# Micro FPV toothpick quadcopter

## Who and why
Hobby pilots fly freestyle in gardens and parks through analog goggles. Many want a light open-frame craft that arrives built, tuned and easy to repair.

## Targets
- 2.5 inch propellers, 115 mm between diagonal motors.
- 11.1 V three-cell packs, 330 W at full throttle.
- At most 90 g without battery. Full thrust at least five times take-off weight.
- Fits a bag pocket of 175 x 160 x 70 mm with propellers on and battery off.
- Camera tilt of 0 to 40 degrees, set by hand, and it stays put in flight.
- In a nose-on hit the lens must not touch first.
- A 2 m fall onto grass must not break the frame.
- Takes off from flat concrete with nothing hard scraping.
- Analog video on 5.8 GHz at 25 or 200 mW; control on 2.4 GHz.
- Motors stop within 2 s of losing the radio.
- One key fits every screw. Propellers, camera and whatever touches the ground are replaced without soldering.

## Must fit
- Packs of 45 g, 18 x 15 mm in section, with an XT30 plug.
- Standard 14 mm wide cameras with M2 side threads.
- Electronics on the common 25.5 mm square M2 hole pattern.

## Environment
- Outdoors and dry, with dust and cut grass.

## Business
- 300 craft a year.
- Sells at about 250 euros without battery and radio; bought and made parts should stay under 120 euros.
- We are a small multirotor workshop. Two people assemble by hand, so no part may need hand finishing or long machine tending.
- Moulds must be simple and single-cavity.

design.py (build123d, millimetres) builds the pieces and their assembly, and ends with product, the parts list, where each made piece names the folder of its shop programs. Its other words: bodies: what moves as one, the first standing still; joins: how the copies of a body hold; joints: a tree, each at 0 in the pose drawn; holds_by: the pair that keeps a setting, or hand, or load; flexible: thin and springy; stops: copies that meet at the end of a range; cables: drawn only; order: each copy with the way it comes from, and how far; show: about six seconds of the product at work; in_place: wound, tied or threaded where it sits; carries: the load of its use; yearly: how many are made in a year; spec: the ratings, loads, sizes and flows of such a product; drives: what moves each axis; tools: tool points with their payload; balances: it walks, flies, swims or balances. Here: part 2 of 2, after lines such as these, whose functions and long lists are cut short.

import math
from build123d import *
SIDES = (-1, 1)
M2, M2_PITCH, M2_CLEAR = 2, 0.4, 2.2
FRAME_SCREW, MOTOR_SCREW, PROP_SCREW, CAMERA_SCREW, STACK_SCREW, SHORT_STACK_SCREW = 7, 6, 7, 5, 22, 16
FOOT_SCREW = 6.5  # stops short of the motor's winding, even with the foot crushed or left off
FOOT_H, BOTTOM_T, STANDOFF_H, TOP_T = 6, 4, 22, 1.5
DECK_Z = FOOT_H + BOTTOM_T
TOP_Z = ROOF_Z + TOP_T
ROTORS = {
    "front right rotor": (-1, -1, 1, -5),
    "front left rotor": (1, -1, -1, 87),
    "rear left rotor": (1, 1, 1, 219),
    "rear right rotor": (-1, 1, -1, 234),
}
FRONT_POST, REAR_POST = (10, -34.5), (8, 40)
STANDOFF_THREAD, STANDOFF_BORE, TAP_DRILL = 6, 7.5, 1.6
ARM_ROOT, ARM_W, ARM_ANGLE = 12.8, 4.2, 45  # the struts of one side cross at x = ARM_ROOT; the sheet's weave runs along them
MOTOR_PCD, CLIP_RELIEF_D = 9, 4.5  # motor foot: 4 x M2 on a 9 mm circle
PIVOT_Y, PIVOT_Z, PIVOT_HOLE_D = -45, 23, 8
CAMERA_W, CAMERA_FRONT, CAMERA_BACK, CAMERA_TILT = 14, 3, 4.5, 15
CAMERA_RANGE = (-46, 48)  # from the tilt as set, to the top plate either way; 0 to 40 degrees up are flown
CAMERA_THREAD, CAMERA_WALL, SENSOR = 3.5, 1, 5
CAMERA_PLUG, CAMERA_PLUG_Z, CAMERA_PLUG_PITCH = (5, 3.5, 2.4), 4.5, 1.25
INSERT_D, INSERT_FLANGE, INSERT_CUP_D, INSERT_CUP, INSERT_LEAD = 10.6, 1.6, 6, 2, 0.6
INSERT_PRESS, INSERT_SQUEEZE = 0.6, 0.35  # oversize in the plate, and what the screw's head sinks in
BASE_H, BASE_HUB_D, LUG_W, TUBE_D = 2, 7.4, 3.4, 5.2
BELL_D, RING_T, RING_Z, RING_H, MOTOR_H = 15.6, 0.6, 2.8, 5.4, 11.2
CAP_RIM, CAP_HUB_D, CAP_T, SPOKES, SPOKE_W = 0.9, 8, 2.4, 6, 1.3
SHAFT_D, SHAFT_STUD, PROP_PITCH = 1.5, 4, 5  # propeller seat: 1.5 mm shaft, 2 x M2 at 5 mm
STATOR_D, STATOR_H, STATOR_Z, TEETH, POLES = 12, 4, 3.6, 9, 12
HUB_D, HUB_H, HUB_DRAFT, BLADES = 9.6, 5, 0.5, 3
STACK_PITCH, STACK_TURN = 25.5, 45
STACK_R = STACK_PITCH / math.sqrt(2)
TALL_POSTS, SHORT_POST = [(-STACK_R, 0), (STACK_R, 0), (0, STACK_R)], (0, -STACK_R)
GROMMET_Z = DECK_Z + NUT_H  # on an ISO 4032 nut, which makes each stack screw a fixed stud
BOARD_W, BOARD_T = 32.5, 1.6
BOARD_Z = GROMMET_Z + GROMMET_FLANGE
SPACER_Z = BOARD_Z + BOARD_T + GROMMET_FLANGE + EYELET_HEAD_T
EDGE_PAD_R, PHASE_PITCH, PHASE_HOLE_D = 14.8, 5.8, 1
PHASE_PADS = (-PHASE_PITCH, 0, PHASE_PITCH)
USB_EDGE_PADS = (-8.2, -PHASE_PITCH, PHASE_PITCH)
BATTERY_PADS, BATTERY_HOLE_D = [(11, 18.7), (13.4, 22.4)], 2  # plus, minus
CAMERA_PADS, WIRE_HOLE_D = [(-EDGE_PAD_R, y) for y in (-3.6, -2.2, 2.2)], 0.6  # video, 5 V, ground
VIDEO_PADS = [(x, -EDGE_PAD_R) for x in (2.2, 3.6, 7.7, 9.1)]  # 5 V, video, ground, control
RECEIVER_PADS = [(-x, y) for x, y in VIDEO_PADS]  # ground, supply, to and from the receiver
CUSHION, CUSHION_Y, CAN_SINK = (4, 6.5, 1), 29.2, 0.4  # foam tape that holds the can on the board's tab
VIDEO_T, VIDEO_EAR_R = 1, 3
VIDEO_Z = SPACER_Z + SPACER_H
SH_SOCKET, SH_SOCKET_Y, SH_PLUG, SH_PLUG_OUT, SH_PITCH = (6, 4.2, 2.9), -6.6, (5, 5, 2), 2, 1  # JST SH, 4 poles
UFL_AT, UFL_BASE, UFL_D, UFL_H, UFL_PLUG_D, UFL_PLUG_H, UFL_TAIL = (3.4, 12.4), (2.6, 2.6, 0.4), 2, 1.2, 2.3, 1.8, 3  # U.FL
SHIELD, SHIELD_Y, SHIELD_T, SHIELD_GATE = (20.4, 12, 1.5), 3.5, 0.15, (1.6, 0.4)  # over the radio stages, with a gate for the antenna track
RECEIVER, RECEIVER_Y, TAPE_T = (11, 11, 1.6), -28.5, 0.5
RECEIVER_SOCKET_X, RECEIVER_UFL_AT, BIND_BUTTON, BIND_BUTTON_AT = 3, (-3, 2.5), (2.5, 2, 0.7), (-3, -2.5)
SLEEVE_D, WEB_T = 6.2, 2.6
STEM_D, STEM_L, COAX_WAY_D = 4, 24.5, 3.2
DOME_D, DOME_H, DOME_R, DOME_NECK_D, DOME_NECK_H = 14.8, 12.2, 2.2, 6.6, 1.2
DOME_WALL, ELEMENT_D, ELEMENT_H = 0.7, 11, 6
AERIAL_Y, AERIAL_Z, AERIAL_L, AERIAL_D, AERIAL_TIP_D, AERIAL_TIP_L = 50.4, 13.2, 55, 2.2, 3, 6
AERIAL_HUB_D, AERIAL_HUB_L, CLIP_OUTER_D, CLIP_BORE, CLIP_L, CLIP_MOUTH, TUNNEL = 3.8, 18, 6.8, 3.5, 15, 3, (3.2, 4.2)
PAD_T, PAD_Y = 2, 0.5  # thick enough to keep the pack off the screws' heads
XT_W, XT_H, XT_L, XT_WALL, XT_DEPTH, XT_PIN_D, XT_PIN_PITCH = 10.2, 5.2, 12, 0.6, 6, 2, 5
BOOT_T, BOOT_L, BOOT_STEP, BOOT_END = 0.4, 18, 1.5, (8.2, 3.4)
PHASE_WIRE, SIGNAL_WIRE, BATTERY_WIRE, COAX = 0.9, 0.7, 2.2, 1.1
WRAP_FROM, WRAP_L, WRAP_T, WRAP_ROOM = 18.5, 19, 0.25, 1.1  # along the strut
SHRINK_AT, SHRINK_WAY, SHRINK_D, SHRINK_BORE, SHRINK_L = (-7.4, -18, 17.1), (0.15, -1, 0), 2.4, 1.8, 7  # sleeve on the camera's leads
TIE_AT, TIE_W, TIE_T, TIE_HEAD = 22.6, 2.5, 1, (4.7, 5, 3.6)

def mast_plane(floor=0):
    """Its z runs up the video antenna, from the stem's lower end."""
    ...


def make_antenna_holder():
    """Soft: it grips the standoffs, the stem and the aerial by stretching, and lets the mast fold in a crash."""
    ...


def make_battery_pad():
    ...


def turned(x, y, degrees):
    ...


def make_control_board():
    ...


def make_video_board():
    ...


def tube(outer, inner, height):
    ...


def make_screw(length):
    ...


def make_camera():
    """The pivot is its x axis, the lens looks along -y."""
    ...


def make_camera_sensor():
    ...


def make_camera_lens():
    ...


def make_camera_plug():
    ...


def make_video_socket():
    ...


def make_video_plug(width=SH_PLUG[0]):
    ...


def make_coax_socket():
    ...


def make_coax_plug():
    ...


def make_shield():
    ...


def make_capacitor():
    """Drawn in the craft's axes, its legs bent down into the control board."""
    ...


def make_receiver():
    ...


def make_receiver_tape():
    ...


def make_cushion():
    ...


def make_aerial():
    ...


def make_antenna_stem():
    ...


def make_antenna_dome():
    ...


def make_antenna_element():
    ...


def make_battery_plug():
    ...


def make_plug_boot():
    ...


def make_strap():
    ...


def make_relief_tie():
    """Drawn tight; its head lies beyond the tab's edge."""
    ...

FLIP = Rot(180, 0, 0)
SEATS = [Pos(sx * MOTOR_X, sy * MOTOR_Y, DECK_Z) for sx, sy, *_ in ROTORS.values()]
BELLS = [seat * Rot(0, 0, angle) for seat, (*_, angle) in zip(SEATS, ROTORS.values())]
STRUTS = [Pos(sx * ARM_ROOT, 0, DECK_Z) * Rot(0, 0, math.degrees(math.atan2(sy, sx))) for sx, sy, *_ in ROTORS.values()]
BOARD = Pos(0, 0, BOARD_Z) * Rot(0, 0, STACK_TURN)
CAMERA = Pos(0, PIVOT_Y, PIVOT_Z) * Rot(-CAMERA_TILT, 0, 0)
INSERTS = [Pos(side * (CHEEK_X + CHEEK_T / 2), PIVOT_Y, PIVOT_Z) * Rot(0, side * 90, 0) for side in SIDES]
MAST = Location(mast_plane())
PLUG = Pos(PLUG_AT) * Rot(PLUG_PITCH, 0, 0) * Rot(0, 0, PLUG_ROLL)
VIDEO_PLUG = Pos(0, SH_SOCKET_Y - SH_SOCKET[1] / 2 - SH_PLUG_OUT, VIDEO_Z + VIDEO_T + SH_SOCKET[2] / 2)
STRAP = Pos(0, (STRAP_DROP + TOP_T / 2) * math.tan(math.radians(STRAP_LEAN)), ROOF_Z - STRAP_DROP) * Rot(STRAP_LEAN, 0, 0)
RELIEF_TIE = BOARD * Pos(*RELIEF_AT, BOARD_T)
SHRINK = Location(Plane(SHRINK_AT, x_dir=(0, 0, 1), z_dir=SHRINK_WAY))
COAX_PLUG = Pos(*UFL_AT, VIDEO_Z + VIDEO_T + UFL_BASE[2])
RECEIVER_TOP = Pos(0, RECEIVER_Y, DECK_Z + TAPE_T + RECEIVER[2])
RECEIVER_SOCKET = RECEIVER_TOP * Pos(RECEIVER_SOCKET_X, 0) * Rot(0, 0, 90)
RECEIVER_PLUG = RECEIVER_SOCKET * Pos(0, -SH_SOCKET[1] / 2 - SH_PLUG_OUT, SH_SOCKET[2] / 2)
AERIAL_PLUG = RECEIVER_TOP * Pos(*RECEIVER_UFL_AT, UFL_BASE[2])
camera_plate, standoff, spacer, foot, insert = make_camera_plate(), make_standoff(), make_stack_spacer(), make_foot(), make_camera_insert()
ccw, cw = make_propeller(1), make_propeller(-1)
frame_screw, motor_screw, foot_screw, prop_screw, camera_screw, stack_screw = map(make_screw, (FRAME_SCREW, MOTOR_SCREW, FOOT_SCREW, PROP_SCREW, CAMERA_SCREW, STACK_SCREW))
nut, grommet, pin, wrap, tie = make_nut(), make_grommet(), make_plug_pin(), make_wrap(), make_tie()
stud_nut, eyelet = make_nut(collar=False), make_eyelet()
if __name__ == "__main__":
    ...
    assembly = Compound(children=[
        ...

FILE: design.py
        *[bell * Pos(0, 0, MOTOR_H) * ccw for bell in BELLS[0::2]],  # Propeller CCW
        *[bell * Pos(0, 0, MOTOR_H) * cw for bell in BELLS[1::2]],  # Propeller CW
        *[bell * Pos(0, side * PROP_PITCH / 2, MOTOR_H + HUB_H) * prop_screw for bell in BELLS for side in SIDES],  # Propeller screw
        *[strut * Pos(WRAP_FROM, 0, 0) * wrap for strut in STRUTS],  # Lead wrap
        *[strut * Pos(TIE_AT, 0, 0) * tie for strut in STRUTS],  # Cable tie
        BOARD * make_control_board(),  # Control board-1
        *[Pos(x, y, DECK_Z) * stud_nut for x, y in (*TALL_POSTS, SHORT_POST)],  # Stud nut
        *[Pos(x, y, GROMMET_Z) * grommet for x, y in (*TALL_POSTS, SHORT_POST)],  # Grommet
        *[Pos(x, y, GROMMET_Z) * eyelet for x, y in (*TALL_POSTS, SHORT_POST)],  # Grommet eyelet
        *[Pos(x, y, FOOT_H) * FLIP * stack_screw for x, y in TALL_POSTS],  # Stack screw
        Pos(*SHORT_POST, FOOT_H) * FLIP * make_screw(SHORT_STACK_SCREW),  # Short stack screw-1
        *[Pos(x, y, SPACER_Z) * spacer for x, y in TALL_POSTS],  # Stack spacer
        RELIEF_TIE * make_relief_tie(),  # Battery lead tie-1
        Pos(0, 0, VIDEO_Z) * make_video_board(),  # Video board-1
        *[Pos(x, y, VIDEO_Z + VIDEO_T) * nut for x, y in TALL_POSTS],  # Stack nut
        Pos(*SHORT_POST, SPACER_Z) * nut,  # Stack nut-4
        Pos(0, SH_SOCKET_Y, VIDEO_Z + VIDEO_T) * make_video_socket(),  # Video socket-1
        VIDEO_PLUG * make_video_plug(),  # Video plug-1
        Pos(*UFL_AT, VIDEO_Z + VIDEO_T) * make_coax_socket(),  # Coax socket-1
        COAX_PLUG * make_coax_plug(),  # Coax plug-1
        Pos(0, SHIELD_Y, VIDEO_Z + VIDEO_T) * make_shield(),  # Radio shield-1
        Pos(0, 0, 0) * make_capacitor(),  # Capacitor-1
        Pos(0, RECEIVER_Y, DECK_Z) * make_receiver_tape(),  # Receiver tape-1
        Pos(0, RECEIVER_Y, DECK_Z + TAPE_T) * make_receiver(),  # Receiver-1
        RECEIVER_SOCKET * make_video_socket(),  # Receiver socket-1
        RECEIVER_PLUG * make_video_plug(),  # Receiver plug-1
        RECEIVER_TOP * Pos(RECEIVER_UFL_AT) * make_coax_socket(),  # Aerial socket-1
        AERIAL_PLUG * make_coax_plug(),  # Aerial plug-1
        Pos(0, CUSHION_Y, BOARD_Z + BOARD_T) * make_cushion(),  # Capacitor cushion-1
        Pos(0, 0, DECK_Z) * make_antenna_holder(),  # Antenna holder-1
        Pos(0, AERIAL_Y, AERIAL_Z) * make_aerial(),  # Receiver aerial-1
        MAST * make_antenna_stem(),  # Antenna stem-1
        MAST * Pos(0, 0, STEM_L) * make_antenna_dome(),  # Antenna dome-1
        MAST * Pos(0, 0, STEM_L + DOME_NECK_H + DOME_WALL) * make_antenna_element(),  # Antenna element-1
        CAMERA * make_camera(),  # Camera-1
        CAMERA * make_camera_sensor(),  # Camera sensor-1
        CAMERA * make_camera_lens(),  # Camera lens-1
        CAMERA * make_camera_plug(),  # Camera plug-1
        SHRINK * tube(SHRINK_D, SHRINK_BORE, SHRINK_L),  # Lead sleeve-1
        *[place * insert for place in INSERTS],  # Camera insert
        *[place * Pos(0, 0, INSERT_FLANGE - INSERT_CUP - INSERT_SQUEEZE) * camera_screw for place in INSERTS],  # Camera screw
        Pos(0, PAD_Y, TOP_Z) * make_battery_pad(),  # Battery pad-1
        STRAP * make_strap(),  # Battery strap-1
        PLUG * make_battery_plug(),  # Battery plug-1
        *[PLUG * Pos(side * XT_PIN_PITCH / 2, 0, 0) * pin for side in SIDES],  # Plug pin
        PLUG * make_plug_boot(),  # Plug boot-1
    ])


def names(piece, first, count=1):
    return [f"{piece}-{n}" for n in range(first, first + count)]


def way(body, place, point, direction):
    """A cable's point and heading, given in a piece's own axes."""
    start, ahead = (place * Pos(point)).position, (place * Pos(Vector(point) + Vector(direction).normalized())).position
    return [body, [round(v, 2) for v in start], [round(v, 3) for v in ahead - start]]


def cable(d, colour, *through):
    return {"d": d, "finish": f"{colour} rubber", "through": list(through)}


def thread(male, start, end):
    return {"male": male, "d": M2, "pitch": M2_PITCH, "from": list(start), "to": list(end)}


def screw(length, patch=True):
    return {"bought": f"button head socket screw M2 x {length}, class 10.9{', with nylon locking patch' * patch}", "material": "steel", "finish": "blackened steel", "threads": [thread(True, (0, 0, 0), (0, 0, -length))]}


def motor_part(material, finish, grams, **more):
    return {"bought": "brushless outrunner motor 1204, 6500 KV, 3S, 7.5 A, shaft 1.5", "material": material, "finish": finish, "grams": grams, **more}


def motor_leads():
    """Three leads from each motor's base, along its strut, onto the top of the control board's nearest edge."""
    leads = []
    for seat, strut, (sx, sy, *_) in zip(SEATS, STRUTS, ROTORS.values()):
        heading = math.degrees(math.atan2(sy, sx))
        edge = round((heading - STACK_TURN) / 90) % 4
        side, lie = BOARD * Rot(0, 0, 90 * edge), PHASE_WIRE / 2 + 0.05
        for lane, along in zip((-PHASE_WIRE, 0, PHASE_WIRE), PHASE_PADS if edge else USB_EDGE_PADS):
            past, arrival = [], (-1, (along + sx * sy * ARM_ROOT / math.sqrt(2)) / 12, -0.3)
            if edge == 0 and along > 0:  # arches over the USB socket, clear of its mouth
                past, arrival = [way("frame", side, (EDGE_PAD_R + 0.5, -1.5, BOARD_T + 4), (-0.2, 1, 0))], (0, 0.5, -1)
            if edge == 1 and along < 0:  # inboard of the battery leads
                past, arrival = [way("frame", side, (BOARD_W / 2 + 0.6, 0, BOARD_T + 1), (-0.3, -1, 0))], (-0.3, -1, -0.2)
            leads.append(cable(PHASE_WIRE, "black",
                               way("frame", seat * Rot(0, 0, heading), (-BASE_HUB_D / 2, lane, 2 * lie), (-1, 0, 0)),
                               way("frame", strut, (WRAP_FROM + WRAP_L + 0.5, lane, lie), (-1, 0, 0)),
                               way("frame", strut, (WRAP_FROM - 0.3, lane, lie), (-1, 0, 0)),
                               *past,
                               way("frame", side, (EDGE_PAD_R, along, BOARD_T + lie), arrival)))
    return leads


def battery_leads():
    """They come down beside the top plate and bend to lie on the board's tab, where the tie holds them short of their joints."""
    lie, bend = BATTERY_WIRE / 2, 3 * BATTERY_WIRE
    return [cable(BATTERY_WIRE, colour,
                  way("frame", PLUG, (side * XT_PIN_PITCH / 2, 0, -XT_L - 3), (0, 0, -1)),
                  way("frame", PLUG, (side * XT_PIN_PITCH / 2, 0, -BOOT_L - 0.5), (0, 0, -1)),
                  way("frame", RELIEF_TIE, (-TIE_W / 2 - bend, -side * lie, lie + bend), (0, 0, -1)),
                  way("frame", RELIEF_TIE, (-TIE_W / 2, -side * lie, lie), (1, 0, 0)),
                  way("frame", RELIEF_TIE, (TIE_W / 2, -side * lie, lie), (1, 0, 0)),
                  way("frame", BOARD, (*pad, BOARD_T + lie - 0.2), (1, -0.3 * side, -0.1)))
            for colour, side, pad in zip(("red", "black"), (1, -1), BATTERY_PADS)]


def camera_leads():
    """They hang in a loop behind the camera, which leaves them slack at both ends of its tilt."""
    return [cable(SIGNAL_WIRE, colour,
                  way("camera", CAMERA, (lane * CAMERA_PLUG_PITCH, CAMERA_BACK + CAMERA_PLUG[1], CAMERA_PLUG_Z), (0, 1, 0)),
                  way("frame", HERE, (3.5 + 0.8 * lane, -30, 22.5), (0.1, 0.25, -1)),
                  way("frame", HERE, (-1.8, -29.5, 17.5 - 0.8 * lane), (-1, 0, 0)),
                  *[way("frame", SHRINK, (*turned(0.6 * SIGNAL_WIRE, 0, 120 * lane), z), (0, 0, -1)) for z in (SHRINK_L, 0)],
                  way("frame", BOARD, (*pad, BOARD_T), (0.35, 0.5, -1)))
            for colour, lane, pad in zip(("yellow", "red", "black"), (1, 0, -1), CAMERA_PADS)]


def video_leads():
    return [cable(SIGNAL_WIRE, colour,
                  way("frame", VIDEO_PLUG, (lane * SH_PITCH, 0, 0), (0, -1, 0)),
                  way("frame", HERE, (lane * SH_PITCH + 8, -15.5 + lane, 24.5), (1, 0.3, -0.2)),
                  way("frame", BOARD, (*pad, BOARD_T), (0.2, 0.1, -1)))
            for colour, lane, pad in zip(("red", "yellow", "black", "white"), (-1.5, -0.5, 0.5, 1.5), VIDEO_PADS)]


def receiver_leads():
    """A slack loop from the board's top to the plug, which faces the open left side."""
    return [cable(SIGNAL_WIRE, colour,
                  way("frame", RECEIVER_PLUG, (lane * SH_PITCH, 0, 0), (0, -1, 0)),
                  way("frame", HERE, (12 - 0.8 * lane, -23.5, 16.5), (0, 1, 0.7)),
                  way("frame", HERE, (9.5 - 1.2 * lane, -18.5 - 0.6 * lane, 19.5), (-0.5, 1, 0)),
                  way("frame", BOARD, (*pad, BOARD_T), (0, 0.3, -1)))
            for colour, lane, pad in zip(("black", "red", "yellow", "white"), (-1.5, -0.5, 0.5, 1.5), RECEIVER_PADS)]


def coaxes():
    return [cable(COAX, "black",
                  way("frame", MAST, (0, 0, 0), (0, 0, -1)),
                  way("frame", MAST, (0, 0, -5), (0, 0, -1)),
                  way("frame", HERE, (2.5, 33, 24.9), (0.5, -1, 0.2)),
                  way("frame", HERE, (4.2, 21, 25.1), (0, -1, 0)),
                  way("frame", COAX_PLUG, (0, UFL_TAIL, UFL_PLUG_H - COAX / 2), (0, -1, 0))),
            cable(COAX, "black",
                  way("frame", AERIAL_PLUG, (0, UFL_TAIL, UFL_PLUG_H - COAX / 2), (0, 1, -0.3)),
                  *[way("frame", HERE, (-5, y, DECK_Z + COAX), (0, 1, 0)) for y in (-15, STACK_R)],  # on the deck, under the control board
                  way("frame", HERE, (0, REAR_POST[1] - WEB_T, DECK_Z + TUNNEL[1] / 2), (0, 1, 0.1)),
                  way("frame", HERE, (0, AERIAL_Y - AERIAL_HUB_D / 2, AERIAL_Z - 0.2), (0, 1, 0.2)))]


HERE = Pos(0, 0, 0)
ABOVE, BELOW = [0, 0, 1], [0, 0, -1]
PROPELLERS = ["Propeller CCW-1", "Propeller CW-1", "Propeller CCW-2", "Propeller CW-2"]
STATORS = [[f"Motor {part}-{n}" for part in ("base", "stator", "winding")] + names("Motor bearing outer ring", 2 * n - 1, 2) for n in range(1, 5)]
BELL_PARTS = [[f"Motor {part}-{n}" for part in ("cap", "flux ring", "shaft", "shim", "clip")] + names("Motor bearing inner ring", 2 * n - 1, 2) + names("Motor magnet", POLES * (n - 1) + 1, POLES) for n in range(1, 5)]
CAMERA_PARTS = ["Camera-1", "Camera sensor-1", "Camera lens-1", "Camera plug-1"]
ANTENNA_PARTS = ["Antenna stem-1", "Antenna dome-1", "Antenna element-1"]
PLUG_PARTS = ["Battery plug-1", "Plug pin-1", "Plug pin-2", "Plug boot-1"]
CAMERA_UNIT, ANTENNA_UNIT, PLUG_UNIT = "FPV camera, 14 mm nano, analog, 5 V 0.6 W", "video antenna 5.8 GHz, circular, with U.FL lead", "XT30 male plug with 18 AWG leads, 15 A, 30 A peak"
RECEIVER_PARTS, RECEIVER_UNIT = ["Receiver-1", "Receiver socket-1", "Aerial socket-1"], "radio receiver 2.4 GHz, serial, with JST SH and U.FL sockets, 5 V 0.3 W"
PROPELLER = {"material": "PC", "finish": "#f4601e plastic"}
PLATE_SHEET, LAMINATE = "3K carbon and epoxy laminate", {"material": "phenolic laminate", "finish": "#2c2d30 plastic"}

product = {
    "name": "2.5 inch FPV freestyle quadcopter, 115 mm",
    "yearly": 300,
    "balances": True,
    "pieces": {
        "Bottom plate": {"folder": "bottom_plate", **LAMINATE},
        "Top plate": {"folder": "top_plate", **LAMINATE},
        "Camera plate": {"folder": "camera_plate", **LAMINATE},
        "Standoff": {"folder": "standoff", "material": "aluminium 6061-T6", "finish": "black anodised",
                     "threads": [thread(False, (0, 0, 0), (0, 0, STANDOFF_THREAD)), thread(False, (0, 0, STANDOFF_H), (0, 0, STANDOFF_H - STANDOFF_THREAD))]},
        "Stack spacer": {"folder": "stack_spacer", "material": "acetal (POM)", "finish": "black plastic"},
        "Foot": {"folder": "foot", "material": "TPU", "finish": "black plastic"},
        "Antenna holder": {"folder": "antenna_holder", "material": "TPU", "finish": "black plastic"},
        "Camera insert": {"folder": "camera_insert", "material": "silicone", "finish": "#d8161e rubber"},
        "Battery pad": {"folder": "battery_pad", "material": "rubber EPDM", "finish": "#3a3b3d rubber"},
        "Propeller CCW": {"bought": "propeller 2.5 x 1.5 inch, 3 blades, anticlockwise, shaft 1.5 and 2 x M2", **PROPELLER},
        "Propeller CW": {"bought": "propeller 2.5 x 1.5 inch, 3 blades, clockwise, shaft 1.5 and 2 x M2", **PROPELLER},
        "Control board": {"folder": "control_board", "material": "FR4", "finish": "black plastic"},
        "Video board": {"folder": "video_board", "material": "FR4", "finish": "#d0142c plastic"},
        "Frame screw": screw(FRAME_SCREW),
        "Motor screw": screw(FOOT_SCREW),
        "Short motor screw": screw(MOTOR_SCREW),
        "Propeller screw": screw(PROP_SCREW),
        "Camera screw": screw(CAMERA_SCREW),
        "Stack screw": screw(STACK_SCREW, patch=False),
        "Short stack screw": screw(SHORT_STACK_SCREW, patch=False),
        "Stack nut": {"bought": "ISO10511 M2", "finish": "blackened steel"},
        "Stud nut": {"bought": "ISO4032 M2", "finish": "blackened steel"},
        "Grommet eyelet": {"bought": "flanged brass eyelet for damping grommets, 2.6 x 6.1", "material": "brass", "finish": "brass"},
        "Grommet": {"bought": "silicone damping grommet M2 for flight controllers", "material": "silicone", "finish": "#d8161e rubber"},
        "Motor base": motor_part("aluminium", "#c8101c paint", 0.4, threads=[thread(False, (*turned(MOTOR_PCD / 2, 0, a), 0), (*turned(MOTOR_PCD / 2, 0, a), BASE_H)) for a in (0, 90, 180, 270)]),
        "Motor stator": motor_part("electrical steel", "#2f5a48 paint", 1.3),
        "Motor winding": motor_part("copper", "copper", 0.6),
        "Motor bearing outer ring": motor_part("bearing steel", "steel", 0.08),  # with its balls and shields
        "Motor bearing inner ring": motor_part("bearing steel", "steel", 0.04),
        "Motor shaft": motor_part("stainless steel", "steel", 0.2),
        "Motor shim": motor_part("brass", "brass", 0.005),
        "Motor clip": motor_part("spring steel", "blackened steel", 0.01),
        "Motor cap": motor_part("aluminium", "#c8101c paint", 0.4, threads=[thread(False, (0, side * PROP_PITCH / 2, MOTOR_H), (0, side * PROP_PITCH / 2, MOTOR_H - CAP_T)) for side in SIDES]),
        "Motor flux ring": motor_part("steel", "black paint", 0.9),
        "Motor magnet": motor_part("neodymium", "nickel", 0.07),
        "Lead wrap": {"bought": "cloth harness tape, 19 mm", "material": "fabric", "finish": "black fabric", "flexible": True},
        "Lead sleeve": {"bought": "heat-shrink sleeve, 3.2 mm", "material": "PE", "finish": "black rubber", "flexible": True, "grams": 0.02},
        "Cable tie": {"bought": "cable tie 2.5 x 100, nylon, 80 N", "material": "pa66", "finish": "#e02020 plastic", "flexible": True},
        "Battery lead tie": {"bought": "cable tie 2.5 x 100, nylon, 80 N", "material": "pa66", "finish": "black plastic", "flexible": True},
        "Video socket": {"bought": "JST SH socket, 4 poles, side entry", "material": "PA6", "finish": "white plastic"},
        "Video plug": {"bought": "JST SH plug, 4 poles, with leads", "material": "PA6", "finish": "white plastic"},
        "Coax socket": {"bought": "U.FL socket, 50 ohm", "material": "brass", "finish": "gold"},
        "Coax plug": {"bought": "U.FL plug, 50 ohm", "material": "brass", "finish": "gold"},
        "Radio shield": {"bought": "shield can, black nickel plated, 20.4 x 12 x 1.5", "material": "steel", "finish": "blackened steel"},
        "Capacitor": {"bought": "electrolytic capacitor 330 uF 25 V, low ESR, 8 x 11.5", "material": "aluminium", "finish": "black plastic", "grams": 0.9},
        "Capacitor cushion": {"bought": "double-sided foam tape, 1 mm", "material": "foam", "finish": "black foam"},
        "Receiver tape": {"bought": "double-sided foam tape, 0.5 mm", "material": "foam", "finish": "black foam"},
        "Receiver": {"bought": RECEIVER_UNIT, "material": "FR4", "finish": "black plastic", "grams": 0.5},
        "Receiver socket": {"bought": RECEIVER_UNIT, "material": "PA6", "finish": "white plastic"},
        "Aerial socket": {"bought": RECEIVER_UNIT, "material": "brass", "finish": "gold"},
        "Receiver plug": {"bought": "JST SH plug, 4 poles, with leads", "material": "PA6", "finish": "white plastic"},
        "Aerial plug": {"bought": "U.FL plug, 50 ohm", "material": "brass", "finish": "gold"},
        "Receiver aerial": {"bought": "T dipole aerial 2.4 GHz, with 80 mm U.FL lead", "material": "TPE", "finish": "black plastic", "grams": 0.9},
        "Antenna stem": {"bought": ANTENNA_UNIT, "material": "TPE", "finish": "black plastic", "grams": 0.9},
        "Antenna dome": {"bought": ANTENNA_UNIT, "material": "PC", "finish": "#c4101e plastic", "grams": 0.7},
        "Antenna element": {"bought": ANTENNA_UNIT, "material": "copper", "finish": "copper", "grams": 0.6},
        "Camera": {"bought": CAMERA_UNIT, "material": "ABS", "finish": "black plastic", "grams": 1.4,
                   "threads": [thread(False, (side * CAMERA_W / 2, 0, 0), (side * (CAMERA_W / 2 - CAMERA_THREAD), 0, 0)) for side in SIDES]},
        "Camera sensor": {"bought": CAMERA_UNIT, "material": "FR4", "finish": "green plastic", "grams": 0.5},
        "Camera lens": {"bought": CAMERA_UNIT, "material": "glass", "finish": "#14181e glass", "grams": 0.5},
        "Camera plug": {"bought": CAMERA_UNIT, "material": "PA6", "finish": "white plastic", "grams": 0.1},
        "Battery strap": {"bought": "hook-and-loop battery strap, 8 x 130", "material": "fabric", "finish": "black fabric", "flexible": True, "grams": 0.8},
        "Battery plug": {"bought": PLUG_UNIT, "material": "PA6", "finish": "#e8a018 plastic", "grams": 0.5},
        "Plug pin": {"bought": PLUG_UNIT, "material": "brass", "finish": "gold", "grams": 0.3},
        "Plug boot": {"bought": PLUG_UNIT, "material": "rubber", "finish": "black rubber", "grams": 0.3},
    },
    "bodies": {
        "frame": ["Bottom plate-1"],
        **{name: [*BELL_PARTS[k], PROPELLERS[k], *names("Propeller screw", 2 * k + 1, 2)] for k, name in enumerate(ROTORS)},
        "camera": [*CAMERA_PARTS, *names("Camera screw", 1, 2)],
    },
    "joins": [
        ["Battery pad-1", "Top plate-1", "glue"],  # by transfer tape
        ["Battery strap-1", "Top plate-1", "tie"],  # looped round it and closed on itself by hook and loop
        ["Receiver tape-1", "Bottom plate-1", "glue"],
        ["Receiver-1", "Receiver tape-1", "glue"],
        ["Capacitor cushion-1", "Control board-1", "glue"],
        ["Capacitor-1", "Capacitor cushion-1", "glue"],
        ["Capacitor-1", "Control board-1", "solder"],
        ["Video socket-1", "Video board-1", "solder"],
        ["Coax socket-1", "Video board-1", "solder"],
        ["Radio shield-1", "Video board-1", "solder"],
        *[[f"{name} plug-1", f"{name} socket-1", "press"] for name in ("Video", "Receiver")],  # plugged in, and come out by hand
        *[[f"{name} plug-1", f"{name} socket-1", "press"] for name in ("Coax", "Aerial")],
        *[["Antenna holder-1", f"Standoff-{n}", "press"] for n in (3, 4)],
        ["Antenna stem-1", "Antenna holder-1", "press"],
        ["Receiver aerial-1", "Antenna holder-1", "snap"],
        *[[f"Camera insert-{n}", f"Camera plate-{n}", "press"] for n in (1, 2)],
        *[[f"Lead wrap-{n}", "Bottom plate-1", "glue"] for n in range(1, 5)],  # self-adhesive tape
        *[[f"Cable tie-{n}", f"Lead wrap-{n}", "tie"] for n in range(1, 5)],
        ["Battery lead tie-1", "Control board-1", "tie"],
    ],
    "joints": [
        *[{"name": name, "type": "hinge", "on": "frame", "moves": name, "at": list(seat.position), "axis": ABOVE} for name, seat in zip(ROTORS, SEATS)],
        {"name": "camera tilt", "type": "hinge", "on": "frame", "moves": "camera", "at": [0, PIVOT_Y, PIVOT_Z], "axis": [-1, 0, 0],
         "range": list(CAMERA_RANGE), "holds_by": ["Camera insert-1", "Camera-1"]},
    ],
    "stops": [{"joint": "camera tilt", "at": at, "between": [copy, "Top plate-1"]} for at, copy in zip(CAMERA_RANGE, ("Camera plug-1", "Camera-1"))],
    # 1.47 mN m per ampere, less 0.5 A at no load: 4 A rated, 7.5 A peak. At 45,000 rpm the propeller takes 9.5 mN m and lifts 1.9 N
    "drives": [{"joint": name, "by": [f"Motor stator-{n}", f"Motor flux ring-{n}"], "rated": 0.005, "peak": 0.01, "speed": 270000} for n, name in enumerate(ROTORS, 1)],
    "carries": [{"on": ["Battery pad-1"], "newtons": 3}],  # the pack at full thrust
    "tools": [{"on": "Battery pad-1", "at": [0, 0, TOP_Z + PAD_T], "payload_kg": 0.045}],
    # Battery rail: 3S pack on the XT30, 9 to 12.6 V, 30 A peak, over two 18 AWG leads to the control board.
    # It has no fuse or switch, as is usual on such craft: the plug isolates, and the processor measures current and voltage.
    # Motors: one sensorless drive each on the control board (controller, gate driver, six 12 A transistors), over three 28 AWG leads. They have no brakes or encoders.
    # 5 V rail: step-down converter on the control board, 1.5 A; camera 0.12 A (three wires), video board 0.6 A (four wires), the drive controllers' 3.3 V regulator 0.03 A, logic rail.
    # Logic rail: 4.6 V through a diode each from the 5 V rail and from USB, 0.25 A; receiver 0.06 A (four wires), and the 3.3 V regulator of processor, inertial sensor and overlay, 0.17 A.
    # USB so feeds neither camera nor transmitter nor drives.
    # Stop: the radio's arming switch, or loss of radio, reaches the processor through the receiver and shuts all four drives off.
    # Radio: one 50 ohm coax from the video board to its antenna, one from the receiver to the T aerial.
    "cables": [*motor_leads(), *battery_leads(), *camera_leads(), *video_leads(), *receiver_leads(), *coaxes()],
    "order": [
        {"put": ["Bottom plate-1"]},
        *[{"put": STATORS[k] + BELL_PARTS[k], "from": ABOVE, "travel": 10} for k in range(4)],
        {"put": names("Foot", 1, 4), "from": BELOW, "travel": 10},
        {"put": names("Motor screw", 1, 8) + names("Short motor screw", 1, 8), "from": BELOW, "travel": 12},
        {"put": [*names("Stack screw", 1, 3), "Short stack screw-1"], "from": BELOW, "travel": 24},
        {"put": names("Stud nut", 1, 4), "from": ABOVE, "travel": 20},
        {"put": names("Standoff", 1, 4), "from": ABOVE, "travel": 10},
        {"put": names("Frame screw", 1, 4), "from": BELOW, "travel": 10},
        {"put": ["Antenna holder-1"], "from": ABOVE, "travel": 26},
        {"put": ["Receiver tape-1"], "from": ABOVE, "travel": 25},
        {"put": RECEIVER_PARTS, "from": ABOVE, "travel": 25},
        {"put": ["Receiver aerial-1"], "from": [0, 1, 0], "travel": 10},
        {"put": ["Aerial plug-1"], "from": ABOVE, "travel": 10},
        {"group": "control", "steps": [  # its battery, camera, video and receiver leads are soldered on the bench, from above
            {"put": ["Control board-1"]},
            {"put": ["Capacitor cushion-1"], "from": ABOVE, "travel": 5},
            {"put": ["Capacitor-1"], "from": ABOVE, "travel": 10},
            {"put": ["Battery lead tie-1"], "in_place": "tied"},
            {"put": names("Grommet", 1, 4), "from": BELOW, "travel": 10},
            {"put": names("Grommet eyelet", 1, 4), "from": ABOVE, "travel": 10}]},
        {"put": ["@control"], "from": ABOVE, "travel": 30},
        {"put": PLUG_PARTS, "from": ABOVE, "travel": 10},
        {"put": ["Receiver plug-1"], "from": [1, 0, 0], "travel": 6},
        {"put": ["Stack nut-4"], "from": ABOVE, "travel": 15},
        {"put": names("Stack spacer", 1, 3), "from": ABOVE, "travel": 15},
        {"group": "video", "steps": [
            {"put": ["Video board-1"]},
            {"put": ["Video socket-1", "Coax socket-1", "Radio shield-1"], "from": ABOVE, "travel": 5}]},
        {"put": ["@video"], "from": ABOVE, "travel": 15},
        {"put": names("Stack nut", 1, 3), "from": ABOVE, "travel": 10},
        {"put": ["Video plug-1"], "from": [0, -1, 0], "travel": 6},
        {"put": ANTENNA_PARTS, "from": list(mast_plane().z_dir), "travel": 20},
        {"put": ["Coax plug-1"], "from": ABOVE, "travel": 10},
        {"group": "nose", "steps": [
            {"put": CAMERA_PARTS},
            *[step for n, side in zip((1, 2), SIDES) for step in (
                {"group": f"cheek {n}", "steps": [{"put": [f"Camera plate-{n}"]}, {"put": [f"Camera insert-{n}"], "from": [side, 0, 0], "travel": 6}]},
                {"put": [f"@cheek {n}"], "from": [side, 0, 0], "travel": 6},
                {"put": [f"Camera screw-{n}"], "from": [side, 0, 0], "travel": 10})]]},
        {"put": ["@nose"], "from": ABOVE, "travel": 30},
        {"put": ["Lead sleeve-1"], "in_place": "threaded"},
        {"put": ["Top plate-1"], "from": ABOVE, "travel": 4},
        {"put": names("Frame screw", 5, 4), "from": ABOVE, "travel": 10},
        {"put": ["Battery pad-1"], "from": ABOVE, "travel": 4},
        {"put": ["Battery strap-1"], "in_place": "tied"},
        {"put": names("Lead wrap", 1, 4), "in_place": "wound"},
        {"put": names("Cable tie", 1, 4), "in_place": "tied"},
        {"put": PROPELLERS, "from": ABOVE, "travel": 8},
        {"put": names("Propeller screw", 1, 8), "from": ABOVE, "travel": 10},
    ],
    "show": [
        {"move": {"camera tilt": -CAMERA_TILT}, "seconds": 0.6},
        {"move": {"camera tilt": 40 - CAMERA_TILT}, "seconds": 0.9},
        {"move": {name: 360 * sense for name, (_, _, sense, _) in ROTORS.items()}, "seconds": 1.2},
        {"move": {name: 2880 * sense for name, (_, _, sense, _) in ROTORS.items()}, "seconds": 3, "steady": True},
        {"move": {"camera tilt": 0}, "seconds": 0.6},
    ],
    "spec": {
        "grams": 93,  # estimate, without the battery
        "size": [None, None, 61.5],
        "volts": 11.1,
        "watts": 330,
        "loads": [{"on": f"Motor base-{n}", "newtons": 1.9, "way": ABOVE} for n in range(1, 5)],  # full thrust
    },
}
